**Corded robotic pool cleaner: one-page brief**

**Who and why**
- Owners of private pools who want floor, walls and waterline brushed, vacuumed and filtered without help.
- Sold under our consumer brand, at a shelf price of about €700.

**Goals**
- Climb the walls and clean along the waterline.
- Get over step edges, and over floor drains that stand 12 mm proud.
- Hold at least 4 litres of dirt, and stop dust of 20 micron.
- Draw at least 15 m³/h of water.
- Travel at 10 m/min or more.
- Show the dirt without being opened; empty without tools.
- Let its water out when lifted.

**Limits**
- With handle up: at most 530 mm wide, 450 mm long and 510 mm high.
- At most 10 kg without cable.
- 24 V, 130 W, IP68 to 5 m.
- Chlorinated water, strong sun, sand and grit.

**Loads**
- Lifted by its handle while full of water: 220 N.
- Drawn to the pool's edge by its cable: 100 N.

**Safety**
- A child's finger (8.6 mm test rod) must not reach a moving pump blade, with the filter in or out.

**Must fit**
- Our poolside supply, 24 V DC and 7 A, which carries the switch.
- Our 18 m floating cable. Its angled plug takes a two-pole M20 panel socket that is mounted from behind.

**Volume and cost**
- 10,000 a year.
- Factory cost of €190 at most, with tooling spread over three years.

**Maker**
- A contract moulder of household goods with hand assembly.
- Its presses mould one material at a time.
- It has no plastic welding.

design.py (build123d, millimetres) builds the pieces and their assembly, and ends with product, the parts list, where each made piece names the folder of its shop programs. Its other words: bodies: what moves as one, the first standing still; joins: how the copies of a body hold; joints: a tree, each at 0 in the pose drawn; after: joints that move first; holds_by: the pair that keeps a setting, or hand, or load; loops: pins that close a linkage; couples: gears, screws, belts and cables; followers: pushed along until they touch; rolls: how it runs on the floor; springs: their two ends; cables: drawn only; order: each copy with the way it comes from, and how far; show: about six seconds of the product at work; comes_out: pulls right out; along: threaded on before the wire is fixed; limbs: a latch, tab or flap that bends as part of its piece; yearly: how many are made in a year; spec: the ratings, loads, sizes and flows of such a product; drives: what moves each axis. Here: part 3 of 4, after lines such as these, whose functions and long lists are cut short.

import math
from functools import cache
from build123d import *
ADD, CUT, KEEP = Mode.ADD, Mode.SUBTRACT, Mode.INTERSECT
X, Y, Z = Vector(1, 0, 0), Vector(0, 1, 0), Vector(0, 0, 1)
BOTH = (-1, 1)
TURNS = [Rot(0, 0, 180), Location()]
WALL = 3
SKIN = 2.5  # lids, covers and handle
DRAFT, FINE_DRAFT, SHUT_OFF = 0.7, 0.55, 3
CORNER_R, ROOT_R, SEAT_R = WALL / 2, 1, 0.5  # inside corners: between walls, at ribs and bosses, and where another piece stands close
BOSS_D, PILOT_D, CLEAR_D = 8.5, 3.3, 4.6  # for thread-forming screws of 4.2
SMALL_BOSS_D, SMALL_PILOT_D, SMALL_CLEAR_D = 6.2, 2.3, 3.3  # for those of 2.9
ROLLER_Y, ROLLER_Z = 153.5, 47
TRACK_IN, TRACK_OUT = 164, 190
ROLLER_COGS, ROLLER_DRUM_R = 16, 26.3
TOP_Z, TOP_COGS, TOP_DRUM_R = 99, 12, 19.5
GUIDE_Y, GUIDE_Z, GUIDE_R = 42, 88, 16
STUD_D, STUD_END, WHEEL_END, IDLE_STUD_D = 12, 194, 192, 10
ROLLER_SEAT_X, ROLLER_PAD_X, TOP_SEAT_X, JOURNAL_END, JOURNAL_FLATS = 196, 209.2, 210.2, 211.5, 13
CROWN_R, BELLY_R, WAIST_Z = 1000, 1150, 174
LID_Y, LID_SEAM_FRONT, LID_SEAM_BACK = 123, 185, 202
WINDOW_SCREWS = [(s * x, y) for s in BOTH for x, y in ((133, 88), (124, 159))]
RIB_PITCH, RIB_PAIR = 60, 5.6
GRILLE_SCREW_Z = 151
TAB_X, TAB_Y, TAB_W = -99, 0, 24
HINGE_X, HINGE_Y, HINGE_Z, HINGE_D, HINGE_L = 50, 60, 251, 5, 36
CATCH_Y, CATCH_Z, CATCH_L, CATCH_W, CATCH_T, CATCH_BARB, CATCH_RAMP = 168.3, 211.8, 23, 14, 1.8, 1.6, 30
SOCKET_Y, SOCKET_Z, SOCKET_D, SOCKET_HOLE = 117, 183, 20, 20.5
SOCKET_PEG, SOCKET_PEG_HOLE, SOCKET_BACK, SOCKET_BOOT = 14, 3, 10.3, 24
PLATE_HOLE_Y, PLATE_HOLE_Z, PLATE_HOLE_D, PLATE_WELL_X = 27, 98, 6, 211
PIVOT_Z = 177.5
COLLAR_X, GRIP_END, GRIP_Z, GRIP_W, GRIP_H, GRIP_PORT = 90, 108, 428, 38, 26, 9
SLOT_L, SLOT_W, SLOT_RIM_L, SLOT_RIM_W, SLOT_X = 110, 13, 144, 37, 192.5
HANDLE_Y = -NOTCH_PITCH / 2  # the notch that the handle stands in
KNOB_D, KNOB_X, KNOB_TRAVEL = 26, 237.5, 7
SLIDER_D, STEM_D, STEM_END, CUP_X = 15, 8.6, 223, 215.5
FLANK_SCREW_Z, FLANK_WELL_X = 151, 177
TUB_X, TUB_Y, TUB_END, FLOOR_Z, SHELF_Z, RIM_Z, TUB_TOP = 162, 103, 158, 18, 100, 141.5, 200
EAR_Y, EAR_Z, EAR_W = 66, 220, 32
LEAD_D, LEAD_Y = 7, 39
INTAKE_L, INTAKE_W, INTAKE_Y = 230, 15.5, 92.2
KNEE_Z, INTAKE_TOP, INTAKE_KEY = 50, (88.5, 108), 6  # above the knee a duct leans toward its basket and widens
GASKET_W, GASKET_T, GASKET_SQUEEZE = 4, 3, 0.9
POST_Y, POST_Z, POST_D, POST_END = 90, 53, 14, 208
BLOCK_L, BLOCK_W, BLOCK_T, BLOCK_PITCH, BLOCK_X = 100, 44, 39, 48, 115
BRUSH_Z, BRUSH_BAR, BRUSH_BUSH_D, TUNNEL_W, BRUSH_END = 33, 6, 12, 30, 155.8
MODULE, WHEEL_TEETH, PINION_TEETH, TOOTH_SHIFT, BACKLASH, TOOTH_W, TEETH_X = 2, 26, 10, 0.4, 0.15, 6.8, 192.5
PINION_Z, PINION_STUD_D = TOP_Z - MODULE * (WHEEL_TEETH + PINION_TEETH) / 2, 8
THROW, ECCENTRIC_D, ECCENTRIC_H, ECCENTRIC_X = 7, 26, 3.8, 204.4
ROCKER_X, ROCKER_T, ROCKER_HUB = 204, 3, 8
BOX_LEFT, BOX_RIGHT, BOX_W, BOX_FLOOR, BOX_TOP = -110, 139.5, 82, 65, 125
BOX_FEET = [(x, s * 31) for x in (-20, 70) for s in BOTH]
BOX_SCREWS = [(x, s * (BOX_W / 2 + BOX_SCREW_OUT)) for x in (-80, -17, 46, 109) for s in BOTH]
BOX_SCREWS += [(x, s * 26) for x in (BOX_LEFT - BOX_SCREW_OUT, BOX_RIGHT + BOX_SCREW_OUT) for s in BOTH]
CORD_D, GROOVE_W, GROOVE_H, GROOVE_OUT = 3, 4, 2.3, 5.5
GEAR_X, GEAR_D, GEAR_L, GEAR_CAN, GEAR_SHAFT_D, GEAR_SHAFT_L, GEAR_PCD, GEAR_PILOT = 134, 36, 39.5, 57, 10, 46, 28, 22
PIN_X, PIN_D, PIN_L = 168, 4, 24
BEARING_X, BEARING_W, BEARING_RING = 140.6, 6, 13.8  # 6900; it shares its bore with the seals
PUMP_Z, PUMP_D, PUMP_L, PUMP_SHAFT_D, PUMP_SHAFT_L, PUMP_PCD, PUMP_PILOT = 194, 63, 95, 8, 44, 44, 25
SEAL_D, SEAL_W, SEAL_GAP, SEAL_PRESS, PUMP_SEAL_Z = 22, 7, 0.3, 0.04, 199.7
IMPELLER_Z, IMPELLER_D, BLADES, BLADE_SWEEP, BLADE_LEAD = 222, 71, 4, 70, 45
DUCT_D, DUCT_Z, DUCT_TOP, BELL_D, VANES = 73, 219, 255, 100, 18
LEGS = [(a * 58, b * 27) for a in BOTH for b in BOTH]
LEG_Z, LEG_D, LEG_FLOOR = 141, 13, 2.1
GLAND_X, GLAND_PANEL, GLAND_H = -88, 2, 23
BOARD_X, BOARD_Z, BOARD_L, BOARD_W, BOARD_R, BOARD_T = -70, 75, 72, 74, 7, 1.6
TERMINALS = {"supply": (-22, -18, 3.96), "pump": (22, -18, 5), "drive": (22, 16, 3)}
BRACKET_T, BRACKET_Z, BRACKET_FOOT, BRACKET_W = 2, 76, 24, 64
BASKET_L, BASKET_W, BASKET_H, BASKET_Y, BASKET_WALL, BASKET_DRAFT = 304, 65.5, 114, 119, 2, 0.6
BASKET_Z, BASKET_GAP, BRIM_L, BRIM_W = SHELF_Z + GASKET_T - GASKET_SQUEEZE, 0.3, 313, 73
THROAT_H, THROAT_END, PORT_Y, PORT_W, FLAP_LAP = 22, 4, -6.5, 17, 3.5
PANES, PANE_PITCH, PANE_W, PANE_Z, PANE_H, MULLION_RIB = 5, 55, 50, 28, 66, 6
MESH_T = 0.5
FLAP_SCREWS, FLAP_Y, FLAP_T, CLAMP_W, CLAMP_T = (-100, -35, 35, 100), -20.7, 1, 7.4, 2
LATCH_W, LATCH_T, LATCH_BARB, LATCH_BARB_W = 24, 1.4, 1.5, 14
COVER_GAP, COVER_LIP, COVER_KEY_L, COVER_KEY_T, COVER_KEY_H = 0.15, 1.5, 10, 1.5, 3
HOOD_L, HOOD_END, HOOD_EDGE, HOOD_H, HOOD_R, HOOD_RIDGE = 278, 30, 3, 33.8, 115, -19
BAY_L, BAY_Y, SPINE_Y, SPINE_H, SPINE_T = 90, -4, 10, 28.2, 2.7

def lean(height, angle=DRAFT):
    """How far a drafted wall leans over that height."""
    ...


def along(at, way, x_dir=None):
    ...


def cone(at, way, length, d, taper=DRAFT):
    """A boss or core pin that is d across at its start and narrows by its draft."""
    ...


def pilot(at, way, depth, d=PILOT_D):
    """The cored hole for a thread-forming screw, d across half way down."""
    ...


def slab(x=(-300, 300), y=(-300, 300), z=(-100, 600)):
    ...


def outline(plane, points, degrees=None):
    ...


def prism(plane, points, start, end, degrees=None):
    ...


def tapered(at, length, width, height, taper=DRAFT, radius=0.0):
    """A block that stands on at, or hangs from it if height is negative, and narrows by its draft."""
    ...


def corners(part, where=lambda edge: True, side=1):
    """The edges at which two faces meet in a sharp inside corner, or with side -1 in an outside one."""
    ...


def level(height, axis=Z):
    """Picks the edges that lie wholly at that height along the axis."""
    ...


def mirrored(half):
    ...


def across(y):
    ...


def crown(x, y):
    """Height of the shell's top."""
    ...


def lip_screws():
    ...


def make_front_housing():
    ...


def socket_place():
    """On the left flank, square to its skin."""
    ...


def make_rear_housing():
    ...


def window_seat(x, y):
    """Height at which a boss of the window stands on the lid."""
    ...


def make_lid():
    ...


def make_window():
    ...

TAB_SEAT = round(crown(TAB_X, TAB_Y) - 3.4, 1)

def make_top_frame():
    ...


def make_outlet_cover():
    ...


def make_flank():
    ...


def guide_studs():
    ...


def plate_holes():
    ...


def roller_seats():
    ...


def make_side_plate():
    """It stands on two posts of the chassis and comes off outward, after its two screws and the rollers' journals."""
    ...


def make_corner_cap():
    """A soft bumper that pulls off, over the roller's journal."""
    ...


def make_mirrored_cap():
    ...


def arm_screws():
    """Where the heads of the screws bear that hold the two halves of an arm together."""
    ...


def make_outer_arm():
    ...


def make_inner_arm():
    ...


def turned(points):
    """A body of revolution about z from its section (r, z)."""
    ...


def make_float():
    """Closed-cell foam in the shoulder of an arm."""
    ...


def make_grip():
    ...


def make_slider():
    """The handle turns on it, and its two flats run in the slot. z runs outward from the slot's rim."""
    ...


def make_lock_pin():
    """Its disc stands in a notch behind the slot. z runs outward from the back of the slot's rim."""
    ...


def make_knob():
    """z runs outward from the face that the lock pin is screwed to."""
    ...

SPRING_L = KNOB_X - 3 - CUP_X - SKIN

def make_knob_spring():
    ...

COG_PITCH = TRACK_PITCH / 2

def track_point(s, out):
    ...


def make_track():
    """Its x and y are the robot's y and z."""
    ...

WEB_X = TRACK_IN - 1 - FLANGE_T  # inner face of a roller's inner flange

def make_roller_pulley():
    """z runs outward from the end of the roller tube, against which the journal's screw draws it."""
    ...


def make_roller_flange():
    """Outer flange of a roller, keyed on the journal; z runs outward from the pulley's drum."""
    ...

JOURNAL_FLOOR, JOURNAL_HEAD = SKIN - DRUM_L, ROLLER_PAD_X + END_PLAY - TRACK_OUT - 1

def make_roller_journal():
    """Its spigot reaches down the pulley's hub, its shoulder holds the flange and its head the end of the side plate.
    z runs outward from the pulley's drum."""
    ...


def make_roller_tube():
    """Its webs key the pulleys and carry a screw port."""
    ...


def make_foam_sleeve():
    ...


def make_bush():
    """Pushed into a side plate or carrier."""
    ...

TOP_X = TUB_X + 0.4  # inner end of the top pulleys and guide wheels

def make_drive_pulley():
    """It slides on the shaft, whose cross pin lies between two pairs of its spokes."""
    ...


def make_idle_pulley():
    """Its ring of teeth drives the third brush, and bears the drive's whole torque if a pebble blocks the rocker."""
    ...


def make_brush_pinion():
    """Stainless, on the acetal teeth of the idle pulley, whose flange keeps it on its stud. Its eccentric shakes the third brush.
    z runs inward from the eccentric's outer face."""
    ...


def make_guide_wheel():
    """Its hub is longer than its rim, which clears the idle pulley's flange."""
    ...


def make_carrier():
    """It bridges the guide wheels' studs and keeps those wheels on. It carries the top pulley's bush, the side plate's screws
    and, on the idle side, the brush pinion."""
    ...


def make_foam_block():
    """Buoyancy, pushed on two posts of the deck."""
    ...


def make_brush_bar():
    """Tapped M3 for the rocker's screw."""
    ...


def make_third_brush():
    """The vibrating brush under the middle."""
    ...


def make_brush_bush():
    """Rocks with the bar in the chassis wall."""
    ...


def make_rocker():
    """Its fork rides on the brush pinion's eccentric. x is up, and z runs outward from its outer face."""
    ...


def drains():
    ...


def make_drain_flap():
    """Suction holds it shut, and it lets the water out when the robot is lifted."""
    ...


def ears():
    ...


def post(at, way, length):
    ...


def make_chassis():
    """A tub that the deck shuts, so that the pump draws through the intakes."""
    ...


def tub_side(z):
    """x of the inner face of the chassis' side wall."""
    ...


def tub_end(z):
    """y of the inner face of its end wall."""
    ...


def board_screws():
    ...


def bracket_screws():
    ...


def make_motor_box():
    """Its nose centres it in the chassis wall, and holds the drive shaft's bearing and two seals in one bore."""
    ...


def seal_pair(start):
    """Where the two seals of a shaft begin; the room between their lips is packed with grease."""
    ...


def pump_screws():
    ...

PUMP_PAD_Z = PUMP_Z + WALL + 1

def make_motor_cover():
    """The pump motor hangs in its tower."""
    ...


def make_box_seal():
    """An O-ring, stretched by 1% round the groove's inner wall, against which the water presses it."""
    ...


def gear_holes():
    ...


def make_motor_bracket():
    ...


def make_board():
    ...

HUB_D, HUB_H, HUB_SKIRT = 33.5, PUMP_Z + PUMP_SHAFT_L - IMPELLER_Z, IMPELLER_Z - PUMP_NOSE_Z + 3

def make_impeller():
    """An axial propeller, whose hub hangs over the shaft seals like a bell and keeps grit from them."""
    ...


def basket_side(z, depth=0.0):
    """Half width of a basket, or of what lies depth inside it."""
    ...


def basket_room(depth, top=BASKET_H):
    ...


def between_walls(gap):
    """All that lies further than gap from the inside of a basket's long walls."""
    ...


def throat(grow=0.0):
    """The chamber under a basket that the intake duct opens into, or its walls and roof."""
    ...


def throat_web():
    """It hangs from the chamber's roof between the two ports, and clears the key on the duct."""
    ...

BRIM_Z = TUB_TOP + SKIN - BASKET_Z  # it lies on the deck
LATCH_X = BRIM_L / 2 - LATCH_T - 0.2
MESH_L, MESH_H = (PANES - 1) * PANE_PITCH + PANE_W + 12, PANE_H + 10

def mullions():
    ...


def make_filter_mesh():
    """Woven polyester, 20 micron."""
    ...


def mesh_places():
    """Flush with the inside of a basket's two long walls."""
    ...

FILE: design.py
def latch():
    """A thumb pushes it outward to free the cover; its barb looks to -x."""
    foot, catch, top = BRIM_Z + 1, BASKET_H + BASKET_WALL + 0.15, BASKET_H + 9
    middle = (LATCH_X + LATCH_T / 2, 0, foot)
    barb = prism(Plane.XZ, [(LATCH_X + 0.5, catch), (LATCH_X - LATCH_BARB, catch), (LATCH_X - LATCH_BARB, catch + 0.6), (LATCH_X + 0.5, catch + 5)],
                 -LATCH_BARB_W / 2, LATCH_BARB_W / 2)
    return tapered(middle, LATCH_T + 0.3, LATCH_W, top - foot, FINE_DRAFT) + barb


def latch_window():
    """The mould reaches the barb through the brim, and leaves a flat on the wall."""
    top, wall = BASKET_H + BASKET_WALL + 0.15, BASKET_L / 2 + lean(BRIM_Z, BASKET_DRAFT) - 0.2

    def section(drop):
        near, far, half = wall - lean(drop, FINE_DRAFT), LATCH_X + 0.04 + lean(drop, FINE_DRAFT), LATCH_BARB_W / 2 + 0.2 + lean(drop, SHUT_OFF + 0.5)
        return outline(Plane.XY.offset(top - drop), [(near, -half), (far, -half), (far, half), (near, half)])

    return Solid.make_loft([section(0), section(top + 1)], ruled=True)


def make_basket():
    """The suction draws its brim down on the deck and its floor on the intake's gasket."""
    wide, port = 2 * basket_side(BRIM_Z), (INTAKE_L - 4 - BASKET_WALL) / 2
    with BuildPart() as p:
        add([basket_room(0, BRIM_Z), tapered((0, 0, BRIM_Z), BASKET_L - BASKET_W + wide, wide, BASKET_H - BRIM_Z, FINE_DRAFT, 9)])
        add(tapered((0, 0, BRIM_Z), BRIM_L, BRIM_W, BASKET_WALL, 0, 10))
        add([turn * latch() for turn in TURNS])
        add([basket_room(BASKET_WALL, BASKET_H + 1), *(turn * latch_window() for turn in TURNS)], mode=CUT)
        with BuildSketch(Plane.XZ):  # panes for the mesh
            with Locations((0, PANE_Z + PANE_H / 2)), GridLocations(PANE_PITCH, PANE_H / 2 + 2, PANES, 2):
                RectangleRounded(PANE_W, PANE_H / 2 - 2, 3)
        extrude(amount=BASKET_W, both=True, mode=CUT)
        ribs = [tapered((x, 0, 1), 3.6, 2 * BASKET_W, BRIM_Z + 3, FINE_DRAFT) for x in mullions()]
        add((Part() + ribs & basket_room(1)) - between_walls(MULLION_RIB))
        sill = tapered((0, 0, 1), MESH_L + 1, 2 * BASKET_W, PANE_Z + (PANE_H - MESH_H) / 2 - 1, FINE_DRAFT)  # the mesh stands on it in the mould
        add((sill & basket_room(1)) - between_walls(MESH_T + 0.1))
        add(throat(BASKET_WALL) & basket_room(0.5))
        add([throat(), *(tapered((s * (port + BASKET_WALL) / 2, PORT_Y, THROAT_H - 3), port, PORT_W, 3, 0, 2) for s in BOTH)], mode=CUT)
        add(throat_web())
        add([cone((x, FLAP_Y, THROAT_H), -Z, 3, SMALL_CLEAR_D, 0) for x in FLAP_SCREWS], mode=CUT)
        add([at * make_filter_mesh() for at in mesh_places()], mode=CUT)
        rim = basket_side(BASKET_H, BASKET_WALL) + COVER_KEY_T / 2 + 0.1
        add(tapered((0, rim, BASKET_H), COVER_KEY_L, COVER_KEY_T, COVER_KEY_H, 1))  # a key, so that the cover goes on one way only
    return p.part


FLAP_L, FLAP_FREE = INTAKE_L - 4 + 2 * FLAP_LAP, PORT_Y + PORT_W / 2 + FLAP_LAP - FLAP_Y


def make_intake_flap():
    """The inflow lifts it toward the middle of the basket; when the pump stops it lies on its seat all round and keeps the dirt in."""
    with BuildPart() as p:
        with BuildSketch():
            with Locations((0, (FLAP_FREE - CLAMP_W / 2) / 2)):
                RectangleRounded(FLAP_L, FLAP_FREE + CLAMP_W / 2, 2)
            with Locations([(x, 0) for x in FLAP_SCREWS]):
                Circle(SMALL_CLEAR_D / 2, mode=CUT)
        extrude(amount=FLAP_T)
    return p.part


def make_flap_clamp():
    """It is screwed from the chamber underneath, where no dirt gathers on the heads."""
    with BuildPart() as p:
        with BuildSketch():
            RectangleRounded(FLAP_L, CLAMP_W, 2)
        extrude(amount=CLAMP_T)
        add([tapered((0, 0, CLAMP_T), FLAP_L - 4, 1.5, 4, 1), *(cone((x, 0, CLAMP_T), Z, 7.5, SMALL_BOSS_D) for x in FLAP_SCREWS)])
        add([pilot((x, 0, 0), Z, 7.8, SMALL_PILOT_D) for x in FLAP_SCREWS], mode=CUT)
    return p.part


def make_intake_gasket():
    """Closed-cell sponge round the top of an intake duct, under the basket's chamber."""
    near, far = INTAKE_TOP[0] - BASKET_Y, THROAT_END
    with BuildPart() as p:
        with BuildSketch():
            with Locations((0, (near + far) / 2)):
                RectangleRounded(INTAKE_L + 2 * GASKET_W, far - near + 2 * GASKET_W, GASKET_W + 1)
                RectangleRounded(INTAKE_L, far - near, 1, mode=CUT)
        extrude(amount=GASKET_T)
    return p.part


def finger_slot(grow=0.0):
    with BuildPart() as p:
        with BuildSketch(across(SPINE_Y - SPINE_T)):
            with Locations((0, BASKET_WALL + SPINE_H / 2 - 2)):
                SlotOverall(BAY_L - 10 + 2 * grow, SPINE_H - 9 + 2 * grow)
        extrude(amount=-BASKET_W)
    return p.part


def hood(depth=0.0):
    """The dome of a basket's cover, which follows the window and leaves a bay for the fingers, or the body that lies depth inside."""
    wide = 2 * basket_side(BRIM_Z, COVER_GAP + COVER_LIP + depth)
    with BuildPart() as p:
        with BuildSketch(Plane.YZ):
            with Locations((HOOD_RIDGE, HOOD_H + HOOD_R - 2 * CROWN_R)):
                Circle(HOOD_R - depth)
        revolve(axis=Axis((0, 0, HOOD_H - CROWN_R), Y))
        add(tapered((0, 0, 0), HOOD_L - 2 * depth, wide, HOOD_H + 1, DRAFT, HOOD_END - depth), mode=KEEP)
        add(tapered((0, BAY_Y + BASKET_W / 2, 0), BAY_L + 2 * depth, BASKET_W + 2 * depth, HOOD_H + 1, -DRAFT, HOOD_EDGE + depth), mode=CUT)
        fillet(corners(p.part, lambda edge: abs((edge % 0.5).Z) > 0.9, -1), HOOD_EDGE + 1 - depth)
        fillet(corners(p.part, lambda edge: not level(0)(edge), -1), HOOD_EDGE - depth)
    return p.part


def make_basket_cover():
    """Clear, so that the dirt shows through the window, and hollow, so that it adds to the basket's room.
    The basket is lifted by its spine, which the shut lid keeps down.."""
    wide = 2 * basket_side(BRIM_Z)
    lip = lambda depth, taper: tapered((0, 0, 0), BASKET_L - BASKET_W + wide - 2 * depth, wide - 2 * depth, -4, taper, 9 - depth)
    spine = mirrored([(BAY_L / 2 + 1, 1), (BAY_L / 2 + 1, SPINE_H - 5), (BAY_L / 2 - 12, BASKET_WALL + SPINE_H)])
    with BuildPart() as p:
        with BuildSketch():
            RectangleRounded(BASKET_L - BASKET_W + wide, wide, 9)
            RectangleRounded(2 * LATCH_X - 0.5, LATCH_W, 1)  # tongues for the latches
            with Locations((0, wide / 2)):
                Rectangle(COVER_KEY_L + 1, 2 * (BASKET_WALL + COVER_GAP), mode=CUT)  # notch for the basket's key
        extrude(amount=BASKET_WALL)
        add(lip(BASKET_WALL + COVER_GAP, 2) - lip(BASKET_WALL + COVER_GAP + COVER_LIP, -1))
        add([hood(), prism(Plane.XZ, spine, -BASKET_W, 0) & tapered((0, SPINE_Y, 1), BASKET_L, SPINE_T, SPINE_H + 2, FINE_DRAFT)])
        fillet(corners(p.part, lambda edge: abs((edge % 0.5).Z) > 0.9 and (edge @ 0.5).Z > BASKET_WALL), CORNER_R)
        fillet(corners(p.part, level(BASKET_WALL)), BASKET_WALL / 2)
        add([hood(BASKET_WALL), finger_slot()], mode=CUT)
        add(cone((0, HOOD_RIDGE, HOOD_H - 3), Z, 4, 2, -1), mode=CUT)  # air vent
    return p.part


DECK_TOP = TUB_TOP + SKIN


def basket_way(side, grow):
    """A basket's opening in the deck, or the lip round it."""
    low = TUB_TOP - WALL - 1
    wide = 2 * (basket_side(low - BASKET_Z) + grow)
    return tapered((0, side * BASKET_Y, low), BASKET_L - BASKET_W + wide + 0.4, wide, 10, -BASKET_DRAFT, 9 + grow)


def bell(out, top):
    """The room in the mouth and duct round the impeller, or the body that lies so far out."""
    r = DUCT_D / 2 + out
    return turned([(0, TUB_TOP), (BELL_D / 2 + 1.25 * out, TUB_TOP), (r, DUCT_Z + 0.3 * out), (r - lean(top - DUCT_Z, FINE_DRAFT), top), (0, top)])


def deck_posts():
    return [(a * BLOCK_X, b * BLOCK_PITCH / 2) for a in BOTH for b in BOTH]


PROP_Z = round(crown(BLOCK_X + POST_D / 2, BLOCK_PITCH / 2) - WALL - 0.6, 1)


def make_deck():
    """It lies on the tub's rim, where the suction presses it tight, and the baskets' brims lie on it.."""
    edge, inner, ribs = TUB_X - 0.2, tub_side(TUB_TOP) - 0.2, BASKET_Y - BASKET_W / 2 - 7
    with BuildPart() as p:
        with BuildSketch(Plane.XY.offset(TUB_TOP)):
            Rectangle(2 * edge, 2 * (TUB_END - 0.3))
            with Locations([(s * (inner + 5), y) for s in BOTH for y, _ in ears()]):
                Rectangle(10, EAR_W + 0.4, mode=CUT)
            for a, b in ((a, b) for a in BOTH for b in BOTH):  # it passes the end housings' corners
                Polygon(*[(a * x, b * y) for x, y in ((edge, LID_Y - 16), (edge, LID_Y + 0.5), (edge - 3.2, LID_Y + 0.5))][::a * b],
                        align=None, mode=CUT)
        extrude(amount=SKIN)
        frame = tapered((0, 0, TUB_TOP), 2 * inner, 2 * ribs, -10, 1) - tapered((0, 0, TUB_TOP), 2 * inner - 4, 2 * ribs - 4, -10, -1)
        add(frame - tapered((-inner, LEAD_Y, TUB_TOP), 10, LEAD_D + 3, -10, -3))
        add([tapered((s * (LEGS[-1][0] + LEG_D + 1), 0, TUB_TOP), 2, 2 * ribs - 2, -10, 1) for s in BOTH])
        fillet(corners(p.part, lambda edge: level(TUB_TOP)(edge) and abs((edge @ 0.5).X) < inner - 3), ROOT_R)
        add([basket_way(s, BASKET_GAP + 2.2) & slab(z=(TUB_TOP - WALL, TUB_TOP)) for s in BOTH])
        add([bell(SKIN, DUCT_TOP), *(cone((x, y, LEG_Z), Z, TUB_TOP - LEG_Z, LEG_D + 4.6, -1.1) for x, y in LEGS)])
        add([post((x, y, DECK_TOP), Z, PROP_Z - DECK_TOP) for x, y in deck_posts()])  # they carry foam and prop the top frame
        holes = [bell(0, DUCT_TOP + 1), *(basket_way(s, BASKET_GAP) for s in BOTH)]
        holes += [cone((s * (inner - 8), 0, TUB_TOP), Z, SKIN, 2, 0) for s in BOTH]  # they let the air out from between the ribs
        holes += [cone((x, y, TUB_TOP), Z, PROP_Z - DECK_TOP, POST_D - 4.6, FINE_DRAFT) for x, y in deck_posts()]
        holes += [cone((x, y, LEG_Z + LEG_FLOOR), Z, 70, LEG_D + 0.3, -1.1)
                  for x, y in LEGS] + [cone((x, y, LEG_Z), Z, 3, CLEAR_D, 0) for x, y in LEGS]
        add(holes, mode=CUT)
        fillet(corners(p.part, lambda edge: edge.is_closed and edge.arc_center.Z > LEG_Z + LEG_FLOOR + 1), SKIN / 2)
        fillet(corners(p.part, level(LEG_Z + LEG_FLOOR)), SEAT_R)
    return p.part


SOCKET_COLLAR_T = 2


def make_socket_collar():
    with BuildPart() as p:
        with BuildSketch():
            Circle(18)
            Circle(SOCKET_D / 2, mode=CUT)
        extrude(amount=SOCKET_COLLAR_T)
    return p.part

# Bought parts


def make_socket():
    """It is moulded on the motor unit's lead and goes in from behind. The floating cable's plug is angled, and so stays inside the handle's swing."""
    seat, r, end = -WALL - 0.45, SOCKET_D / 2, SOCKET_COLLAR_T + 5.7
    with BuildPart() as p:
        add(turned([(0, -SOCKET_BACK - 5), (r - 1, -SOCKET_BACK - 5), (r, -SOCKET_BACK - 4), (r, seat - 2), (r + 3, seat - 2), (r + 3, seat),
                    (r, seat), (r, end - 0.5), (r - 0.5, end), (7, end), (6.5, end - 0.5), (6.5, -4), (0, -4)]))
        add([cone((x, 0, -4), Z, 6, 1.6, 0) for x in (-2.5, 2.5)])
        add(cone((0, 0, -SOCKET_BACK), X, SOCKET_BOOT, LEAD_D + 2.6, 1.5))
        add([cone((-SOCKET_PEG, 0, seat - 2.2), Z, 2, 6, 0), cone((-SOCKET_PEG, 0, seat - 1), Z, WALL + 0.5, SOCKET_PEG_HOLE - 0.2, 0)])
    return p.part


def lock_nut(thread, flats, height):
    with BuildPart() as p:
        with BuildSketch():
            RegularPolygon(flats / 2, 6, major_radius=False)
            Circle(thread / 2, mode=CUT)
        extrude(amount=height)
    return p.part


def make_socket_nut():
    with BuildPart() as p:
        add(turned([(SOCKET_D / 2, 0), (12, 0), (12, 5), (11, 6), (SOCKET_D / 2, 6)]))
    return p.part


def make_gland_nut():
    return lock_nut(16, 22, 5)


def make_gland():
    """z runs up from the face that its ring lies on; its seal and dome nut are tightened on the lead."""
    hole = LEAD_D / 2
    with BuildPart() as p:
        add(turned([(hole, -7), (8, -7), (8, 6.5), (9.1, 6.5), (9.1, 16), (8.4, 20), (6.2, GLAND_H), (hole, GLAND_H)]))
        add([Pos(0, 0, 1) * lock_nut(LEAD_D, 19, 4.5), Pos(0, 0, 6.5) * lock_nut(LEAD_D, 19, 8.2)])
    return p.part


def make_gland_ring():
    """1.2 thick, squeezed to 1."""
    with BuildPart() as p:
        add(turned([(8.05, 0), (9.5, 0), (9.5, 1.2), (8.05, 1.2)]))
    return p.part


def shaft_seal(shaft):
    """With its dust lip and its press allowance; the open side, at +z, looks toward the water, which pushes it home."""
    r, h, w = shaft / 2, (SEAL_D + 0.2 - shaft) / 2, SEAL_W
    ring = [(0.93, 0), (1, 0.1), (1, 0.9), (0.93, 1), (0.76, 1), (0.72, 0.95), (0.72, 0.28)]
    lips = [(0.3, 0.28), (0.25, 0.42), (0.3, 0.56), (0.4, 0.66), (0.3, 0.76), (0.36, 0.88),
            (0.23, 0.95), (0, 0.72), (0.205, 0.28), (0.205, 0.18), (0, 0.1), (0, 0.04), (0.22, 0)]
    return turned([(r + a * h, b * w) for a, b in ring] + [(r + a * w, b * w) for a, b in lips])


def make_drive_seal():
    return shaft_seal(GEAR_SHAFT_D)


def make_pump_seal():
    return shaft_seal(PUMP_SHAFT_D)


def make_screw_seal():
    with BuildPart() as p:
        Torus(2.75, 0.75)
    return p.part


def make_gear_motor():
    end = -GEAR_L - GEAR_CAN
    with BuildPart() as p:
        add(turned([(0, end - 2), (6, end - 2), (6, end), (GEAR_D / 2 - 1, end), (GEAR_D / 2 - 0.1, end + 1),
                    (GEAR_D / 2 - 0.1, -GEAR_L - 1), (GEAR_D / 2 - 0.8, -GEAR_L - 0.5), (GEAR_D / 2, -GEAR_L), (GEAR_D / 2, 0),
                    (GEAR_PILOT / 2, 0), (GEAR_PILOT / 2, 2), (GEAR_SHAFT_D / 2 + 0.05, 2), (GEAR_SHAFT_D / 2 + 0.05, -15), (0, -15)]))
        with Locations(gear_holes()):
            Cylinder(1.5, 14, mode=CUT)
        with Locations((0, -12, end - 2.5), (0, 12, end - 2.5)):
            Box(3, 0.5, 6)  # terminals
    return p.part


def motor_shaft(d, inside, length):
    return turned([(0, -inside), (d / 2, -inside), (d / 2, length - 1.2), (d / 2 - 0.6, length), (0, length)])


def make_gear_motor_shaft():
    with BuildPart() as p:
        add(motor_shaft(GEAR_SHAFT_D, 15, GEAR_SHAFT_L))
        add(cone((-GEAR_SHAFT_D, 0, PIN_X - GEAR_X), X, 2 * GEAR_SHAFT_D, PIN_D, 0), mode=CUT)
    return p.part


def make_drive_pin():
    with BuildPart() as p:
        Cylinder(PIN_D / 2, PIN_L, align=(Align.CENTER, Align.CENTER, Align.MIN))
        chamfer(p.edges().filter_by(GeomType.CIRCLE), 0.4)
    return p.part


def make_bearing_outer_ring():
    with BuildPart() as p:
        Cylinder(SEAL_D / 2, BEARING_W, align=(Align.CENTER, Align.CENTER, Align.MIN))
        chamfer(p.edges().filter_by(GeomType.CIRCLE), 0.3)
        Hole(BEARING_RING / 2 + 0.3)
    return p.part


def make_bearing_inner_ring():
    with BuildPart() as p:
        Cylinder(BEARING_RING / 2, BEARING_W, align=(Align.CENTER, Align.CENTER, Align.MIN))
        Hole(GEAR_SHAFT_D / 2)
    return p.part


def make_pump_motor():
    r = PUMP_D / 2
    with BuildPart() as p:
        add(turned([(0, -PUMP_L), (r - 2, -PUMP_L), (r, 2 - PUMP_L), (r, 16 - PUMP_L), (r - 0.5, 16.5 - PUMP_L),
                    (r, 17 - PUMP_L), (r, -9), (r - 0.5, -8.5), (r, -8), (r, -1), (r - 1, 0),
                    (PUMP_PILOT / 2, 0), (PUMP_PILOT / 2, 2), (PUMP_SHAFT_D / 2 + 0.05, 2), (PUMP_SHAFT_D / 2 + 0.05, -20), (0, -20)]))
        with Locations(pump_screws()):
            Cylinder(2, 16, mode=CUT)
        with Locations((-20, -10, -PUMP_L - 2.5), (-20, 10, -PUMP_L - 2.5)):
            Box(0.8, 4.8, 7)  # terminals
    return p.part


def make_pump_motor_shaft():
    with BuildPart() as p:
        add(motor_shaft(PUMP_SHAFT_D, 20, PUMP_SHAFT_L))
        with Locations((PUMP_SHAFT_D / 2 + 1, 0, PUMP_SHAFT_L)):
            Box(4, PUMP_SHAFT_D, 2 * HUB_H, mode=CUT)  # flat
        add(cone((0, 0, PUMP_SHAFT_L), -Z, 8, 3, 0), mode=CUT)
    return p.part


@cache
def screw(d, length, head, high, tip):
    """Pan head with a cross recess."""
    with BuildPart() as p:
        add(turned([(0, -length), (d / 2 - min(tip, 0.4 * d), -length), (d / 2, tip - length), (d / 2, 0),
                    (head / 2, 0), (head / 2, 0.5 * high), (0.44 * head, 0.8 * high), (0.3 * head, high), (0, high)]))
        with BuildSketch(Plane.XY.offset(high)):
            Rectangle(0.5 * head, 0.12 * head)
            Rectangle(0.12 * head, 0.5 * head)
        extrude(amount=-0.55 * high, mode=CUT)
    return p.part


def tapping(d, length):
    return screw(d, length, round(1.9 * d, 1), round(0.83 * d, 1), 0.8 * d)


def make_m3_screw():
    return screw(3, 8, 5.6, 2.4, 0.4)


def make_pump_screw():
    """Its collar covers the O-ring."""
    with BuildPart() as p:
        add([screw(4, 10, 8, 3.1, 0.5), cone((0, 0, 0), Z, 1.1, 10, 0)])
    return p.part


# Places. Of two copies the first is on the left (-x) or at the front (-y)

HANDLE = [Pos(0, HANDLE_Y, 0) * turn for turn in TURNS]
BASKETS = [turn * Pos(0, BASKET_Y, BASKET_Z) for turn in TURNS]
GEAR_MOTOR = along((GEAR_X, 0, TOP_Z), X, Z)
BRUSH = along((0, 0, BRUSH_Z), -X, Z)
COVER_TOP = BOX_TOP + WALL


def on_rollers(x, ends=BOTH):
    """Places on both rollers' axes that look outward, turned so that a groove takes a cog of the track."""
    y, z = track_point((round((ROLLER_Y + ROLLER_DRUM_R * math.pi / 2) / COG_PITCH) + 0.5) * COG_PITCH, 0)
    return [turn * along((s * x, ROLLER_Y, ROLLER_Z), X * s, (0, y - ROLLER_Y, z - ROLLER_Z)) for turn in TURNS for s in ends]


def on_pivots(x, way=X):
    return [side * along((x, 0, PIVOT_Z), way, Y) for side in HANDLE]


def both(places, turns=TURNS):
    return [turn * place for turn in turns for place in places]


def copies(name, first, last=None):
    return [f"{name}-{k}" for k in range(first, (last or first) + 1)]


def share(name, each, k):
    """The copies on the k-th side or end, where each has so many."""
    return copies(name, (k - 1) * each + 1, k * each)


if __name__ == "__main__":
    lid, window, flank_shell, side_plate = make_lid(), make_window(), make_flank(), make_side_plate()
    cap, other_cap, carrier, roller_journal = make_corner_cap(), make_mirrored_cap(), make_carrier(), make_roller_journal()
    outer_arm, inner_arm, arm_float = make_outer_arm(), make_inner_arm(), make_float()
    slider, lock_pin, knob, knob_spring = make_slider(), make_lock_pin(), make_knob(), make_knob_spring()
    track, guide_wheel, bush, foam_block = make_track(), make_guide_wheel(), make_bush(), make_foam_block()
    roller_tube, foam_sleeve, roller_pulley, roller_flange = make_roller_tube(), make_foam_sleeve(), make_roller_pulley(), make_roller_flange()
    brush_bush, drain_flap, screw_seal = make_brush_bush(), make_drain_flap(), make_screw_seal()
    basket, filter_mesh, intake_flap, basket_cover = make_basket(), make_filter_mesh(), make_intake_flap(), make_basket_cover()
    flap_clamp, intake_gasket, drive_seal, pump_seal = make_flap_clamp(), make_intake_gasket(), make_drive_seal(), make_pump_seal()
    short, middling, long, small = tapping(4.2, 13), tapping(4.2, 19), tapping(4.2, 45), tapping(2.9, 9.5)
    m3, m4 = make_m3_screw(), make_pump_screw()
    assembly = Compound(children=[
        Location() * make_chassis(),  # Chassis-1
        Location() * make_deck(),  # Deck-1
        TURNS[0] * make_front_housing(),  # Front housing-1
        TURNS[1] * make_rear_housing(),  # Rear housing-1
        Location() * make_top_frame(),  # Top frame-1
        Location() * make_outlet_cover(),  # Outlet cover-1
        *[turn * lid for turn in TURNS],  # Lid
        *[turn * window for turn in TURNS],  # Window
        *[turn * flank_shell for turn in TURNS],  # Flank
        *[turn * carrier for turn in TURNS],  # Carrier
        *[turn * side_plate for turn in TURNS],  # Side plate
        *[turn * cap for turn in TURNS],  # Corner cap A
        *[turn * other_cap for turn in TURNS],  # Corner cap B
        *[side * outer_arm for side in HANDLE],  # Outer arm
        *[side * inner_arm for side in HANDLE],  # Inner arm
        *[side * arm_float for side in HANDLE],  # Float
        along((0, HANDLE_Y, GRIP_Z), X, Y) * make_grip(),  # Grip-1
        *[at * slider for at in on_pivots(SLOT_X)],  # Slider
        *[at * lock_pin for at in on_pivots(SLOT_X - WALL)],  # Lock pin
        *[at * knob for at in on_pivots(STEM_END)],  # Knob
        *[at * knob_spring for at in on_pivots(CUP_X + SKIN)],  # Knob spring
        *[turn * along((TRACK_IN, 0, 0), X, Y) * track for turn in TURNS],  # Track
        *[at * roller_tube for at in on_rollers(0, [1])],  # Roller tube
        *[at * foam_sleeve for at in on_rollers(0, [1])],  # Foam sleeve
        *[at * roller_pulley for at in on_rollers(WEB_X)],  # Roller pulley
        *[at * roller_flange for at in on_rollers(TRACK_OUT + 1)],  # Roller flange
        *[at * roller_journal for at in on_rollers(TRACK_OUT + 1)],  # Roller journal
        along((TOP_X, 0, TOP_Z), X, Z) * make_drive_pulley(),  # Drive pulley-1
        along((-TOP_X, 0, TOP_Z), -X, Z) * make_idle_pulley(),  # Idle pulley-1
        *[at * guide_wheel for at in both([along((TOP_X, s * GUIDE_Y, GUIDE_Z), X) for s in BOTH])],  # Guide wheel
        *[at * bush for at in both([*(along(seat, X) for seat in roller_seats()), along((TOP_SEAT_X, 0, TOP_Z), -X)])],  # Bush
        *[at * foam_block for at in both([along((BLOCK_X, 0, DECK_TOP), Z, Y)])],  # Foam block
        along((-ECCENTRIC_X, 0, PINION_Z), X, Z) * make_brush_pinion(),  # Brush pinion-1
        BRUSH * make_brush_bar(),  # Brush bar-1
        BRUSH * make_third_brush(),  # Third brush-1
        BRUSH * Pos(0, 0, ROCKER_X) * make_rocker(),  # Rocker-1
        *[at * brush_bush for at in both([along((BRUSH_END + 0.1, 0, BRUSH_Z), X, Z)])],  # Brush bush
        *[Pos(x, y, FLOOR_Z) * drain_flap for x, y in drains()],  # Drain flap
        Location() * make_motor_box(),  # Motor box-1
        Location() * make_motor_cover(),  # Motor cover-1
        Pos(0, 0, BOX_TOP - GROOVE_H / 2) * make_box_seal(),  # Box seal-1
        Pos(GEAR_X, 0, BRACKET_Z) * make_motor_bracket(),  # Motor bracket-1
        GEAR_MOTOR * make_gear_motor(),  # Gear motor-1
        GEAR_MOTOR * make_gear_motor_shaft(),  # Gear motor shaft-1
        Pos(PIN_X, 0, TOP_Z - PIN_L / 2) * make_drive_pin(),  # Drive pin-1
        along((BEARING_X, 0, TOP_Z), X) * make_bearing_outer_ring(),  # Bearing outer ring-1
        along((BEARING_X, 0, TOP_Z), X) * make_bearing_inner_ring(),  # Bearing inner ring-1
        *[along((x, 0, TOP_Z), X) * drive_seal for x in seal_pair(BEARING_X + BEARING_W + SEAL_GAP)],  # Drive shaft seal
        Pos(0, 0, PUMP_Z) * make_pump_motor(),  # Pump motor-1
        Pos(0, 0, PUMP_Z) * make_pump_motor_shaft(),  # Pump motor shaft-1
        *[Pos(0, 0, z) * pump_seal for z in seal_pair(PUMP_SEAL_Z)],  # Pump shaft seal
        *[Pos(x, y, PUMP_PAD_Z - 0.58) * screw_seal for x, y in pump_screws()],  # Screw seal
        Pos(0, 0, IMPELLER_Z) * make_impeller(),  # Impeller-1
        Pos(BOARD_X, 0, BOARD_Z) * make_board(),  # Control board-1
        Pos(GLAND_X, 0, COVER_TOP) * make_gland(),  # Cable gland-1
        Pos(GLAND_X, 0, COVER_TOP - 0.1) * make_gland_ring(),  # Gland ring-1
        Pos(GLAND_X, 0, COVER_TOP - GLAND_PANEL - 5) * make_gland_nut(),  # Gland nut-1
        socket_place().location * make_socket(),  # Supply socket-1
        socket_place().location * make_socket_collar(),  # Socket collar-1
        socket_place().offset(SOCKET_COLLAR_T - 0.3).location * make_socket_nut(),  # Socket nut-1
        *[at * basket for at in BASKETS],  # Basket
        *[at * filter_mesh for at in both(mesh_places(), BASKETS)],  # Filter mesh
        *[at * Pos(0, FLAP_Y, THROAT_H) * intake_flap for at in BASKETS],  # Intake flap
        *[at * Pos(0, FLAP_Y, THROAT_H + FLAP_T - 0.15) * flap_clamp for at in BASKETS],  # Flap clamp
        *[at * intake_gasket for at in both([Pos(0, BASKET_Y, SHELF_Z)])],  # Intake gasket
        *[at * Pos(0, 0, BASKET_H) * basket_cover for at in BASKETS],  # Basket cover
        *[at * long for at in on_pivots(SLOT_X - 2 * WALL, -X)],  # Knob screw
        *[at * middling for at in on_rollers(TRACK_OUT + 1 + JOURNAL_FLOOR)],  # Journal screw
        *[at * short for at in both([along((STUD_END + SKIN, y, z), X) for y, z in guide_studs()])],  # Carrier screw
        *[at * short for at in both([along((FLANK_WELL_X, 0, FLANK_SCREW_Z), X)])],  # Flank screw
        *[at * short for at in both([along((tub_side(z), y, z), -X) for y, z in ears()])],  # Inner flank screw
        *[at * short for at in both([along(at, Y) for at in lip_screws()])],  # Lip screw
        *[Pos(x, y, COVER_TOP) * short for x, y in BOX_SCREWS],  # Box screw
        *[along((x, y, BOX_FLOOR - 2 * WALL), -Z) * short for x, y in BOX_FEET],  # Foot screw
        *[Pos(x, y, BRACKET_Z + BRACKET_T) * short for x, y in bracket_screws()],  # Bracket screw
        *[Pos(x, y, LEG_Z + 2 * LEG_FLOOR) * short for x, y in LEGS],  # Leg screw
        *[at * short for at in both([along((GRIP_END + SKIN, s * GRIP_PORT, GRIP_Z), X) for s in BOTH], HANDLE)],  # Grip screw
        *[at * short for at in both([along(at, -X) for at in arm_screws()], HANDLE)],  # Arm screw
        *[at * small for at in both([along((s * RIB_PITCH, tub_end(GRILLE_SCREW_Z), GRILLE_SCREW_Z), -Y) for s in BOTH])],  # Grille screw
        *[at * small for at in both([along((x, y, window_seat(x, y) - 2), -Z) for x, y in WINDOW_SCREWS])],  # Window screw
        *[at * small for at in both([along((PLATE_WELL_X, y, z), X) for y, z in plate_holes()])],  # Plate screw
        *[at * small for at in both([along((x, FLAP_Y, THROAT_H - BASKET_WALL), -Z) for x in FLAP_SCREWS], BASKETS)],  # Flap screw
        *[Pos(x, y, BOARD_Z + BOARD_T) * small for x, y in board_screws()],  # Board screw
        Pos(TAB_X, TAB_Y, TAB_SEAT) * small,  # Tab screw-1
        *[GEAR_MOTOR * Pos(x, y, BRACKET_T) * m3 for x, y in gear_holes()],  # Gearbox screw with thread lock
        Pos(0, 0, IMPELLER_Z + HUB_H + SKIN) * m3,  # Impeller screw with thread lock-1
        BRUSH * Pos(0, 0, ROCKER_X) * m3,  # Rocker screw with thread lock-1
        *[Pos(x, y, PUMP_PAD_Z) * m4 for x, y in pump_screws()],  # Pump screw
    ])


GREY, BLACK, LIGHT, DARK, WHITE = (f"{c} plastic" for c in ("#6b727a", "#111213", "#a9abad", "#55575a", "#e4e4de"))
SIDES = {1: ("left", -1), 2: ("right", 1)}
ENDS = {1: ("front", -1), 2: ("rear", 1)}
UP, DOWN = [0, 0, 1], [0, 0, -1]
GEAR_UNIT = ("planetary gear motor 36 mm, 24 V DC 24 W, suppressed, 100:1, 60 rpm, 3 N m, "
             "stainless shaft to order, 10 x 46, hard-chromed and ground, with a cross hole")
PUMP_UNIT = "DC motor 63 mm, 24 V 80 W, suppressed, 2800 rpm, 0.25 N m, stainless shaft 8 x 44, hard-chromed and ground, with flat"
SEAL_KIND = "type AS, FKM, stainless spring, greased"
SLIDE_END, LID_SWING, CATCH_SWING, FLAP_SWING, BASKET_LIFT = 45.9, 118, 4.5, 70, 135
HANDLE_SWING = [-106.6, 108.7]  # it comes to rest on the side plates
MADE = {
    ("ASA", GREY): ["Front housing", "Rear housing", "Top frame", "Outlet cover", "Lid", "Flank", "Outer arm"],
    ("ASA", BLACK): ["Chassis", "Deck", "Side plate", "Carrier", "Inner arm"],
    ("PC", "#15161c plastic"): ["Window"],
    ("PC", "clear"): ["Basket cover"],
    ("TPE", LIGHT): ["Corner cap A", "Corner cap B"],
    ("PP", DARK): ["Basket", "Flap clamp"],
    ("PP-GF30", BLACK): ["Motor box", "Motor cover", "Impeller"],
    ("acetal (POM)", BLACK): ["Slider", "Lock pin", "Knob"],
    ("acetal (POM)", DARK): ["Roller pulley", "Roller flange"],
    ("acetal (POM)", WHITE): ["Drive pulley", "Idle pulley", "Guide wheel", "Roller journal", "Rocker", "Brush bush"],
    ("HDPE", WHITE): ["Bush"],
    ("TPU", "#77797c rubber"): ["Track"],
    ("PVC", BLACK): ["Grip"],
    ("PVC", LIGHT): ["Roller tube"],
    ("TPE", "#77797c rubber"): ["Third brush"],
    ("foam", "#4b4b4b rubber"): ["Foam sleeve"],
    ("foam", "#e4e4de rubber"): ["Float", "Foam block"],
    ("foam", "black rubber"): ["Intake gasket"],
    ("rubber EPDM", "#4b4d50 rubber"): ["Drain flap", "Intake flap", "Socket collar"],
    ("fabric", "#59616a plastic"): ["Filter mesh"],
    ("stainless steel 316", "stainless steel"): ["Brush bar", "Brush pinion"],
    ("stainless steel 304", "stainless steel"): ["Motor bracket", "Knob spring"],
    ("FR4", "green"): ["Control board"],
}
SCREWS = {
    "TAPPING 4.2x45": ["Knob"],
    "TAPPING 4.2x19": ["Journal"],
    "TAPPING 4.2x13": ["Flank", "Inner flank", "Lip", "Carrier", "Box", "Foot", "Bracket", "Leg", "Grip", "Arm"],
    "TAPPING 2.9x9.5": ["Grille", "Window", "Plate", "Flap", "Board", "Tab"],
}


def bought(name, material, finish, grams, *threads):
    return {"bought": name, "material": material, "finish": finish, "grams": grams, **({"threads": list(threads)} if threads else {})}


def thread(d, pitch, start, end, at=(0, 0), male=False):
    return {"male": male, "d": d, "pitch": pitch, "from": [*at, start], "to": [*at, end]}


def hinge(name, at, axis=(1, 0, 0), on="frame", **more):
    return {"name": name, "type": "hinge", "on": on, "moves": name, "at": list(at), "axis": list(axis), **more}


def put(names, way, travel):
    return {"put": [names] if isinstance(names, str) else names, "from": list(way), "travel": travel}


def group(name, first, *steps):
    return {"group": name, "steps": [{"put": [first] if isinstance(first, str) else first}, *steps]}


def on_side(name, k):
    """The copies at the k-th side's ends of the two rollers."""
    return [f"{name}-{n}" for n in ((2, 3), (1, 4))[k - 1]]


def roller_steps(k):
    way = ENDS[k][1]
    return [
        group(f"roller {k}", f"Roller tube-{k}", put(f"Foam sleeve-{k}", (1, 0, 0), 310),
              put(f"Roller pulley-{2 * k - 1}", (-way, 0, 0), 30), put(f"Roller pulley-{2 * k}", (way, 0, 0), 30)),
        put(f"@roller {k}", (0, way, 0), 90),
    ]


def track_steps(k):
    out = (SIDES[k][1], 0, 0)
    return [put(share("Guide wheel", 2, k), out, 50), put(f"Track-{k}", out, 50),
            put(["Idle pulley-1", "Drive pulley-1"][k - 1], out, 35), put(on_side("Roller flange", k), out, 10)]


def side_plate_steps(k):
    out, inward = (SIDES[k][1], 0, 0), (-SIDES[k][1], 0, 0)
    return [
        group(f"carrier {k}", f"Carrier-{k}", put(f"Bush-{3 * k}", out, 12), *([put("Brush pinion-1", inward, 15)] if k == 1 else [])),
        put(f"@carrier {k}", out, 25),
        put(share("Carrier screw", 2, k), out, 30),
        group(f"side plate {k}", f"Side plate-{k}", put(copies("Bush", 3 * k - 2, 3 * k - 1), inward, 60)),
        put(f"@side plate {k}", out, 70),
        put(share("Plate screw", 2, k), out, 25),
        put(on_side("Roller journal", k), out, 60),
        put(on_side("Journal screw", k), out, 75),
        put([f"Corner cap A-{k}", f"Corner cap B-{k}"], out, 25),
    ]


def arm_steps(k):
    out, inward = (SIDES[k][1], 0, 0), (-SIDES[k][1], 0, 0)
    return [
        put(f"Inner arm-{k}", out, 25), put(share("Grip screw", 2, k), out, 40), put(f"Slider-{k}", out, 30),
        put(f"Float-{k}", (SIDES[k][1], 0, 0.4), 60), put(f"Outer arm-{k}", out, 70), put(share("Arm screw", 2, k), inward, 30),
        put(f"Flank-{k}", inward, 20), put(f"Lock pin-{k}", inward, 100),
        put(f"Knob spring-{k}", out, 20), put(f"Knob-{k}", out, 20), put(f"Knob screw-{k}", inward, 110),
    ]


def filter_steps(k):
    way = ENDS[k][1]
    return [
        group(f"basket {k}", f"Basket-{k}", put(f"Filter mesh-{2 * k - 1}", (0, way, 0), 5), put(f"Filter mesh-{2 * k}", (0, -way, 0), 5),
              put(f"Intake flap-{k}", UP, 110), put(f"Flap clamp-{k}", UP, 110), put(share("Flap screw", len(FLAP_SCREWS), k), DOWN, 35),
              put(f"Basket cover-{k}", UP, 20)),
        put(f"@basket {k}", UP, 170),
        group(f"lid {k}", f"Lid-{k}", put(f"Window-{k}", UP, 20), put(share("Window screw", 4, k), DOWN, 50)),
        put(f"@lid {k}", UP, 80),
    ]


def terminal(name, pole):
    """Where a wire leaves its plug on the board."""
    x, y, pitch = TERMINALS[name]
    return Vector(BOARD_X + x, y + pole * pitch / 2, BOARD_Z + BOARD_T + 8)


def cable(d, finish, *points):
    return {"d": d, "finish": finish, "through": [["frame", list(at), list(way)] for at, way in points]}


LEAD_Z = TUB_TOP - LEAD_D / 2 - 0.3
POLES = {1: "red rubber", -1: "black rubber"}

product = {
    "name": "Robotic pool cleaner",
    "yearly": 10000,
    "pieces": {
        **{name: {"folder": name.lower().replace(" ", "_"), "material": material, "finish": finish}
           for (material, finish), names in MADE.items() for name in names},
        **{f"{name} screw": {"bought": size, "material": "stainless steel 316", "finish": "stainless steel"}
           for size, names in SCREWS.items() for name in names},
        **{f"{name} screw with thread lock": {"bought": "ISO7045 M3x8", "material": "stainless steel 316", "finish": "stainless steel"}
           for name in ("Gearbox", "Impeller", "Rocker")},
        "Pump screw": bought("pan head screw with collar, DIN 967, M4 x 10, with thread lock",
                             "stainless steel 316", "stainless steel", 2, thread(4, 0.7, 0, -10, male=True)),
        "Gear motor": bought(GEAR_UNIT, "steel", "zinc steel", 400, *(thread(3, 0.5, 0, -7, at) for at in gear_holes())),
        "Gear motor shaft": bought(GEAR_UNIT, "stainless steel 316", "stainless steel", 36),
        "Pump motor": bought(PUMP_UNIT, "steel", "zinc steel", 1150, *(thread(4, 0.7, 0, -8, at) for at in pump_screws())),
        "Pump motor shaft": bought(PUMP_UNIT, "stainless steel 316", "stainless steel", 25, thread(3, 0.5, PUMP_SHAFT_L, PUMP_SHAFT_L - 8)),
        "Drive pin": {"bought": f"ISO2338 {PIN_D}x{PIN_L}", "material": "stainless steel 316", "finish": "stainless steel"},
        **{f"Bearing {ring} ring": {"bought": "BEARING 6900"} for ring in ("outer", "inner")},
        "Drive shaft seal": bought(f"rotary shaft seal 10 x 22 x 7, {SEAL_KIND}", "rubber FKM", "black rubber", 5),
        "Pump shaft seal": bought(f"rotary shaft seal 8 x 22 x 7, {SEAL_KIND}", "rubber FKM", "black rubber", 5),
        "Box seal": bought("O-ring 210 x 3, EPDM 60", "rubber EPDM", "black rubber", 6),
        "Screw seal": {"bought": "ORING 4x1.5", "material": "rubber EPDM"},
        "Cable gland": bought("cable gland M16 x 1.5, IP68, for cable of 5 to 10", "PA6", BLACK, 7, thread(16, 1.5, 1, -7, male=True)),
        "Gland ring": bought("flat sealing ring for an M16 cable gland, EPDM", "rubber EPDM", "black rubber", 0.2),
        "Gland nut": bought("lock nut M16 x 1.5 for a cable gland", "PA6", BLACK, 2, thread(16, 1.5, 0, 5)),
        "Supply socket": bought("rear-mount panel socket M20, 2 poles, keyed, 30 V 10 A, IP68, with a moulded-on angled lead",
                                "PA6", "#3c3e40 plastic", 14, thread(SOCKET_D, 1.5, -1, SOCKET_COLLAR_T + 5.7, male=True)),
        "Socket nut": bought("ring nut M20 x 1.5 for a panel socket", "PA6", "#3c3e40 plastic", 1, thread(SOCKET_D, 1.5, 0, 6)),
    },
    "bodies": {
        "frame": ["Chassis-1"],
        "drive": ["Gear motor shaft-1", "Drive pulley-1", "Drive pin-1", "Bearing inner ring-1"],
        "impeller": ["Pump motor shaft-1", "Impeller-1", "Impeller screw with thread lock-1"],
        **{f"{end} roller": [f"Roller tube-{k}", f"Foam sleeve-{k}", *share("Roller pulley", 2, k), *share("Roller flange", 2, k),
                             *share("Roller journal", 2, k), *share("Journal screw", 2, k)] for k, (end, _) in ENDS.items()},
        "idle pulley": ["Idle pulley-1"],
        "brush pinion": ["Brush pinion-1"],
        **{f"guide wheel {k}": [f"Guide wheel-{k}"] for k in range(1, 5)},
        "brush": ["Brush bar-1", "Third brush-1", "Rocker-1", "Rocker screw with thread lock-1", *copies("Brush bush", 1, 2)],
        "sliders": copies("Slider", 1, 2),
        "handle": ["Grip-1", *copies("Outer arm", 1, 2), *copies("Inner arm", 1, 2),
                   *copies("Float", 1, 2), *copies("Grip screw", 1, 4), *copies("Arm screw", 1, 4)],
        **{f"{side} knob": [f"Knob-{k}", f"Lock pin-{k}", f"Knob screw-{k}"] for k, (side, _) in SIDES.items()},
        **{f"{end} lid": [f"Lid-{k}", f"Window-{k}", *share("Window screw", 4, k)] for k, (end, _) in ENDS.items()},
        **{f"{end} basket": [f"Basket-{k}", f"Basket cover-{k}", f"Intake flap-{k}", f"Flap clamp-{k}",
                             *share("Filter mesh", 2, k), *share("Flap screw", len(FLAP_SCREWS), k)] for k, (end, _) in ENDS.items()},
    },
    "joins": [
        *([f"Foam sleeve-{k}", f"Roller tube-{k}", "press"] for k in ENDS),
        # A bush is only a push fit within the mouldings' scatter, and its trapped rim keeps it in
        *([name, f"{seat}-{k}", "press"] for k in SIDES for name, seat in zip(share("Bush", 3, k), ("Side plate", "Side plate", "Carrier"))),
        *([f"Corner cap {hand}-{k}", f"Side plate-{k}", "snap"] for k in SIDES for hand in "AB"),
        *([name, "Deck-1", "press"] for name in copies("Foam block", 1, 2)),
        *([name, "Chassis-1", "snap"] for name in copies("Drain flap", 1, 4)),
        *([name, "Chassis-1", "glue"] for name in copies("Intake gasket", 1, 2)),
        ["Third brush-1", "Brush bar-1", "press"],
        ["Rocker-1", "Brush bar-1", "press"],  # snug on the square; its screw keeps it on
        *([name, "Motor box-1", "press"] for name in ["Bearing outer ring-1", *copies("Drive shaft seal", 1, 2)]),
        *([name, "Gear motor shaft-1", "press"] for name in ("Bearing inner ring-1", "Drive pin-1")),
        *([name, "Motor cover-1", "press"] for name in copies("Pump shaft seal", 1, 2)),
        ["Outlet cover-1", "Top frame-1", "snap"],
        *([f"Basket cover-{k}", f"Basket-{k}", "snap"] for k in ENDS),
        *([f"Basket-{k}", name, "overmould"] for k in ENDS for name in share("Filter mesh", 2, k)),
    ],
    "joints": [
        hinge("drive", (TOP_X, 0, TOP_Z)),
        hinge("impeller", (0, 0, PUMP_Z), UP),
        *(hinge(f"{end} roller", (0, s * ROLLER_Y, ROLLER_Z)) for end, s in ENDS.values()),
        hinge("idle pulley", (-TOP_X, 0, TOP_Z)),
        *(hinge(f"guide wheel {k}", (a * TOP_X, b * GUIDE_Y, GUIDE_Z)) for k, (a, b) in enumerate([(-1, 1), (-1, -1), (1, -1), (1, 1)], 1)),
        hinge("brush pinion", (-TEETH_X, 0, PINION_Z)),
        hinge("brush", (0, 0, BRUSH_Z)),
        {"name": "sliders", "type": "slide", "on": "frame", "moves": "sliders", "at": [0, HANDLE_Y, PIVOT_Z],
         "axis": [0, 1, 0], "range": [-SLIDE_END - HANDLE_Y, SLIDE_END - HANDLE_Y],
         "after": {"left knob": KNOB_TRAVEL, "right knob": KNOB_TRAVEL}, "holds_by": ["Lock pin-1", "Flank-1"]},
        hinge("handle", (0, HANDLE_Y, PIVOT_Z), on="sliders", range=HANDLE_SWING, holds_by="posed"),
        *({"name": f"{side} knob", "type": "slide", "on": "sliders", "moves": f"{side} knob",
           "at": [s * STEM_END, HANDLE_Y, PIVOT_Z], "axis": [-s, 0, 0], "range": [0, KNOB_TRAVEL]} for side, s in SIDES.values()),
        *(hinge(f"{end} lid", (0, s * HINGE_Y, HINGE_Z), (s, 0, 0), range=[0, LID_SWING], holds_by="hand") for end, s in ENDS.values()),
        *({"name": f"{end} basket", "type": "slide", "on": "frame", "moves": f"{end} basket",
           "at": [0, s * BASKET_Y, SHELF_Z], "axis": UP, "range": [0, BASKET_LIFT], "after": {f"{end} lid": LID_SWING},
           "comes_out": True, "holds_by": "hand"} for end, s in ENDS.values()),
    ],
    "limbs": [
        *({"name": f"{end} catch", "of": f"Lid-{k}", "box": [[-CATCH_W, CATCH_Y - 2, CATCH_Z - 5], [CATCH_W, CATCH_Y + 4, CATCH_Z + CATCH_L - 5]],
           "at": [0, s * (CATCH_Y + CATCH_T / 2), CATCH_Z + CATCH_L - 5], "axis": [s, 0, 0], "range": [0, CATCH_SWING]}
          for k, (end, s) in ENDS.items()),
        *({"name": f"{end} flap", "of": f"Intake flap-{k}", "box": [[-BASKET_L / 2, CLAMP_W / 2 + 2, -1], [BASKET_L / 2, BASKET_W, FLAP_T + 1]],
           "at": [0, s * (BASKET_Y + FLAP_Y + CLAMP_W / 2 + 2), BASKET_Z + THROAT_H + FLAP_T / 2], "axis": [s, 0, 0], "range": [0, FLAP_SWING]}
          for k, (end, s) in ENDS.items()),
    ],
    # As a lid is pulled up or pressed shut, the housing pushes its catch aside.
    "followers": [{"joint": f"{end} catch", "between": [f"Lid-{k}", f"{end.title()} housing-1"], "toward": -1} for k, (end, _) in ENDS.items()],
    "loops": [{"between": ["brush", "brush pinion"], "at": [ROCKER_T / 2 - ROCKER_X, 0, PINION_Z + THROW],
               "axis": [1, 0, 0], "type": "slot", "along": UP}],
    "couples": [
        *({"follows": f"{end} roller", "drive": "drive", "between": [on_side("Roller pulley", 2)[k - 1], "Drive pulley-1"], "belt": "Track-2"}
          for k, (end, _) in ENDS.items()),
        {"follows": "idle pulley", "drive": "rear roller", "between": ["Idle pulley-1", "Roller pulley-3"], "belt": "Track-1"},
        {"follows": "brush pinion", "drive": "idle pulley", "ratio": -WHEEL_TEETH / PINION_TEETH, "between": ["Brush pinion-1", "Idle pulley-1"]},
        # The guide wheels run on the back of a track that isn't crossed, and so turn the other way
        *({"follows": f"guide wheel {3 - k}", "drive": f"{end} roller", "between": [f"Guide wheel-{3 - k}", on_side("Roller pulley", 1)[k - 1]],
           "belt": "Track-1", "crossed": True} for k, (end, _) in ENDS.items()),
        *({"follows": f"guide wheel {k}", "drive": "drive", "between": [f"Guide wheel-{k}", "Drive pulley-1"], "belt": "Track-2", "crossed": True}
          for k in (3, 4)),
    ],

    "rolls": {"along": [0, -1, 0], "wheels": [[f"{end} roller", f"Foam sleeve-{k}"] for k, (end, _) in ENDS.items()], "driven_by": "rear roller"},
    "springs": [{"copy": f"Knob spring-{k}", "from": ["sliders", [s * (CUP_X + SKIN), HANDLE_Y, PIVOT_Z]],
                 "to": [f"{side} knob", [s * (CUP_X + SKIN + SPRING_L), HANDLE_Y, PIVOT_Z]]} for k, (side, s) in SIDES.items()],
    "drives": [
        {"joint": "drive", "by": ["Gear motor-1", "Gear motor shaft-1"], "rated": 3, "peak": 6, "speed": 360},
        {"joint": "impeller", "by": ["Pump motor-1", "Pump motor shaft-1"], "rated": 0.25, "peak": 0.4, "speed": 16800},
    ],
    # Rails: 24 V DC, 7 A, from the poolside supply by the floating cable, the supply socket and its lead to J1, behind fuse F1;
    #   3.3 V, 0.5 A, from converter U1 on the board. The supply's switch is the stop: it cuts both drives.
    # Gear motor, 1 A and 2 A at peak: bridge U3 with its current limit, J3, a pair of 0.75 mm2.
    # Pump motor, 4.2 A and 6.5 A at peak: switch Q1 with a shunt, its amplifier U5 and a freewheel diode, J2, a pair of 1.5 mm2.
    # Gyro and accelerometer U4 lie on the board; the shunts sense overload, a full filter and running dry. There are no brakes or encoders.
    "cables": [
        cable(LEAD_D, "black rubber", (socket_place().from_local_coords((SOCKET_BOOT, 0, -SOCKET_BACK)), socket_place().x_dir),
              ((-178.5, LEAD_Y + 23, LEAD_Z - 1), -Y), ((-155.5, LEAD_Y - 0.5, LEAD_Z), X), ((-112, 18, 188), (1, -0.7, -0.5)),
              ((GLAND_X, 0, COVER_TOP + GLAND_H), DOWN), ((GLAND_X, 0, BOX_TOP - 8), DOWN)),
        # The loops in the next two pairs let the box's cover rise far enough to pull their plugs.
        *(cable(2.4, finish, ((GLAND_X, 1.5 * pole, BOX_TOP - 8), DOWN), ((-74, 1.5 * pole, 106), X), ((-50, -14, 106 + 1.5 * pole), -Y),
                ((-74, -26 + 1.5 * pole, 108), -X), (terminal("supply", pole), DOWN)) for pole, finish in POLES.items()),
        *(cable(2.4, finish, (terminal("pump", pole), UP), ((-34, -25 + 1.5 * pole, 95), (1, -0.4, 0)), ((8, -33, 86 + 1.5 * pole), X),
                ((24, -18, 83 + 1.5 * pole), Y), ((4, 6 * pole, 86), -X), ((-19.6, 10 * pole, PUMP_Z - PUMP_L - 4), -X))
          for pole, finish in POLES.items()),
        *(cable(1.8, finish, (terminal("drive", pole), UP), ((-30, 22 + 2 * pole, BOARD_Z + 18), X), ((8, 20 + 2 * pole, BOARD_Z + 16), X),
                ((26, 8 + 6 * pole, TOP_Z - 10), (1, -0.6, 0)), ((GEAR_X - GEAR_L - GEAR_CAN - 4, 12 * pole, TOP_Z - 1.5), UP))
          for pole, finish in POLES.items()),
    ],
    "order": [
        {"put": ["Chassis-1"]},
        put(copies("Drain flap", 1, 4), DOWN, 12),
        put(copies("Intake gasket", 1, 2), UP, 110),
        *({"put": [f"Brush bush-{k}"], "path": [[-8 * s, 0, 0], [0, 0, -35]]} for k, (_, s) in SIDES.items()),
        put("Third brush-1", DOWN, 35),
        group("gear motor", ["Gear motor-1", "Gear motor shaft-1"], put("Motor bracket-1", (1, 0, 0), 70),
              put(copies("Gearbox screw with thread lock", 1, 4), (1, 0, 0), 15)),
        group("pump", "Motor cover-1", put(["Pump motor-1", "Pump motor shaft-1"], DOWN, 120),
              *(put(name, UP, 45) for name in copies("Pump shaft seal", 1, 2)),
              put(copies("Screw seal", 1, 2), UP, 5), put(copies("Pump screw", 1, 2), UP, 15),
              put("Impeller-1", UP, 30), put("Impeller screw with thread lock-1", UP, 10),
              put("Gland ring-1", UP, 5), put("Cable gland-1", UP, 12), put("Gland nut-1", DOWN, 8)),
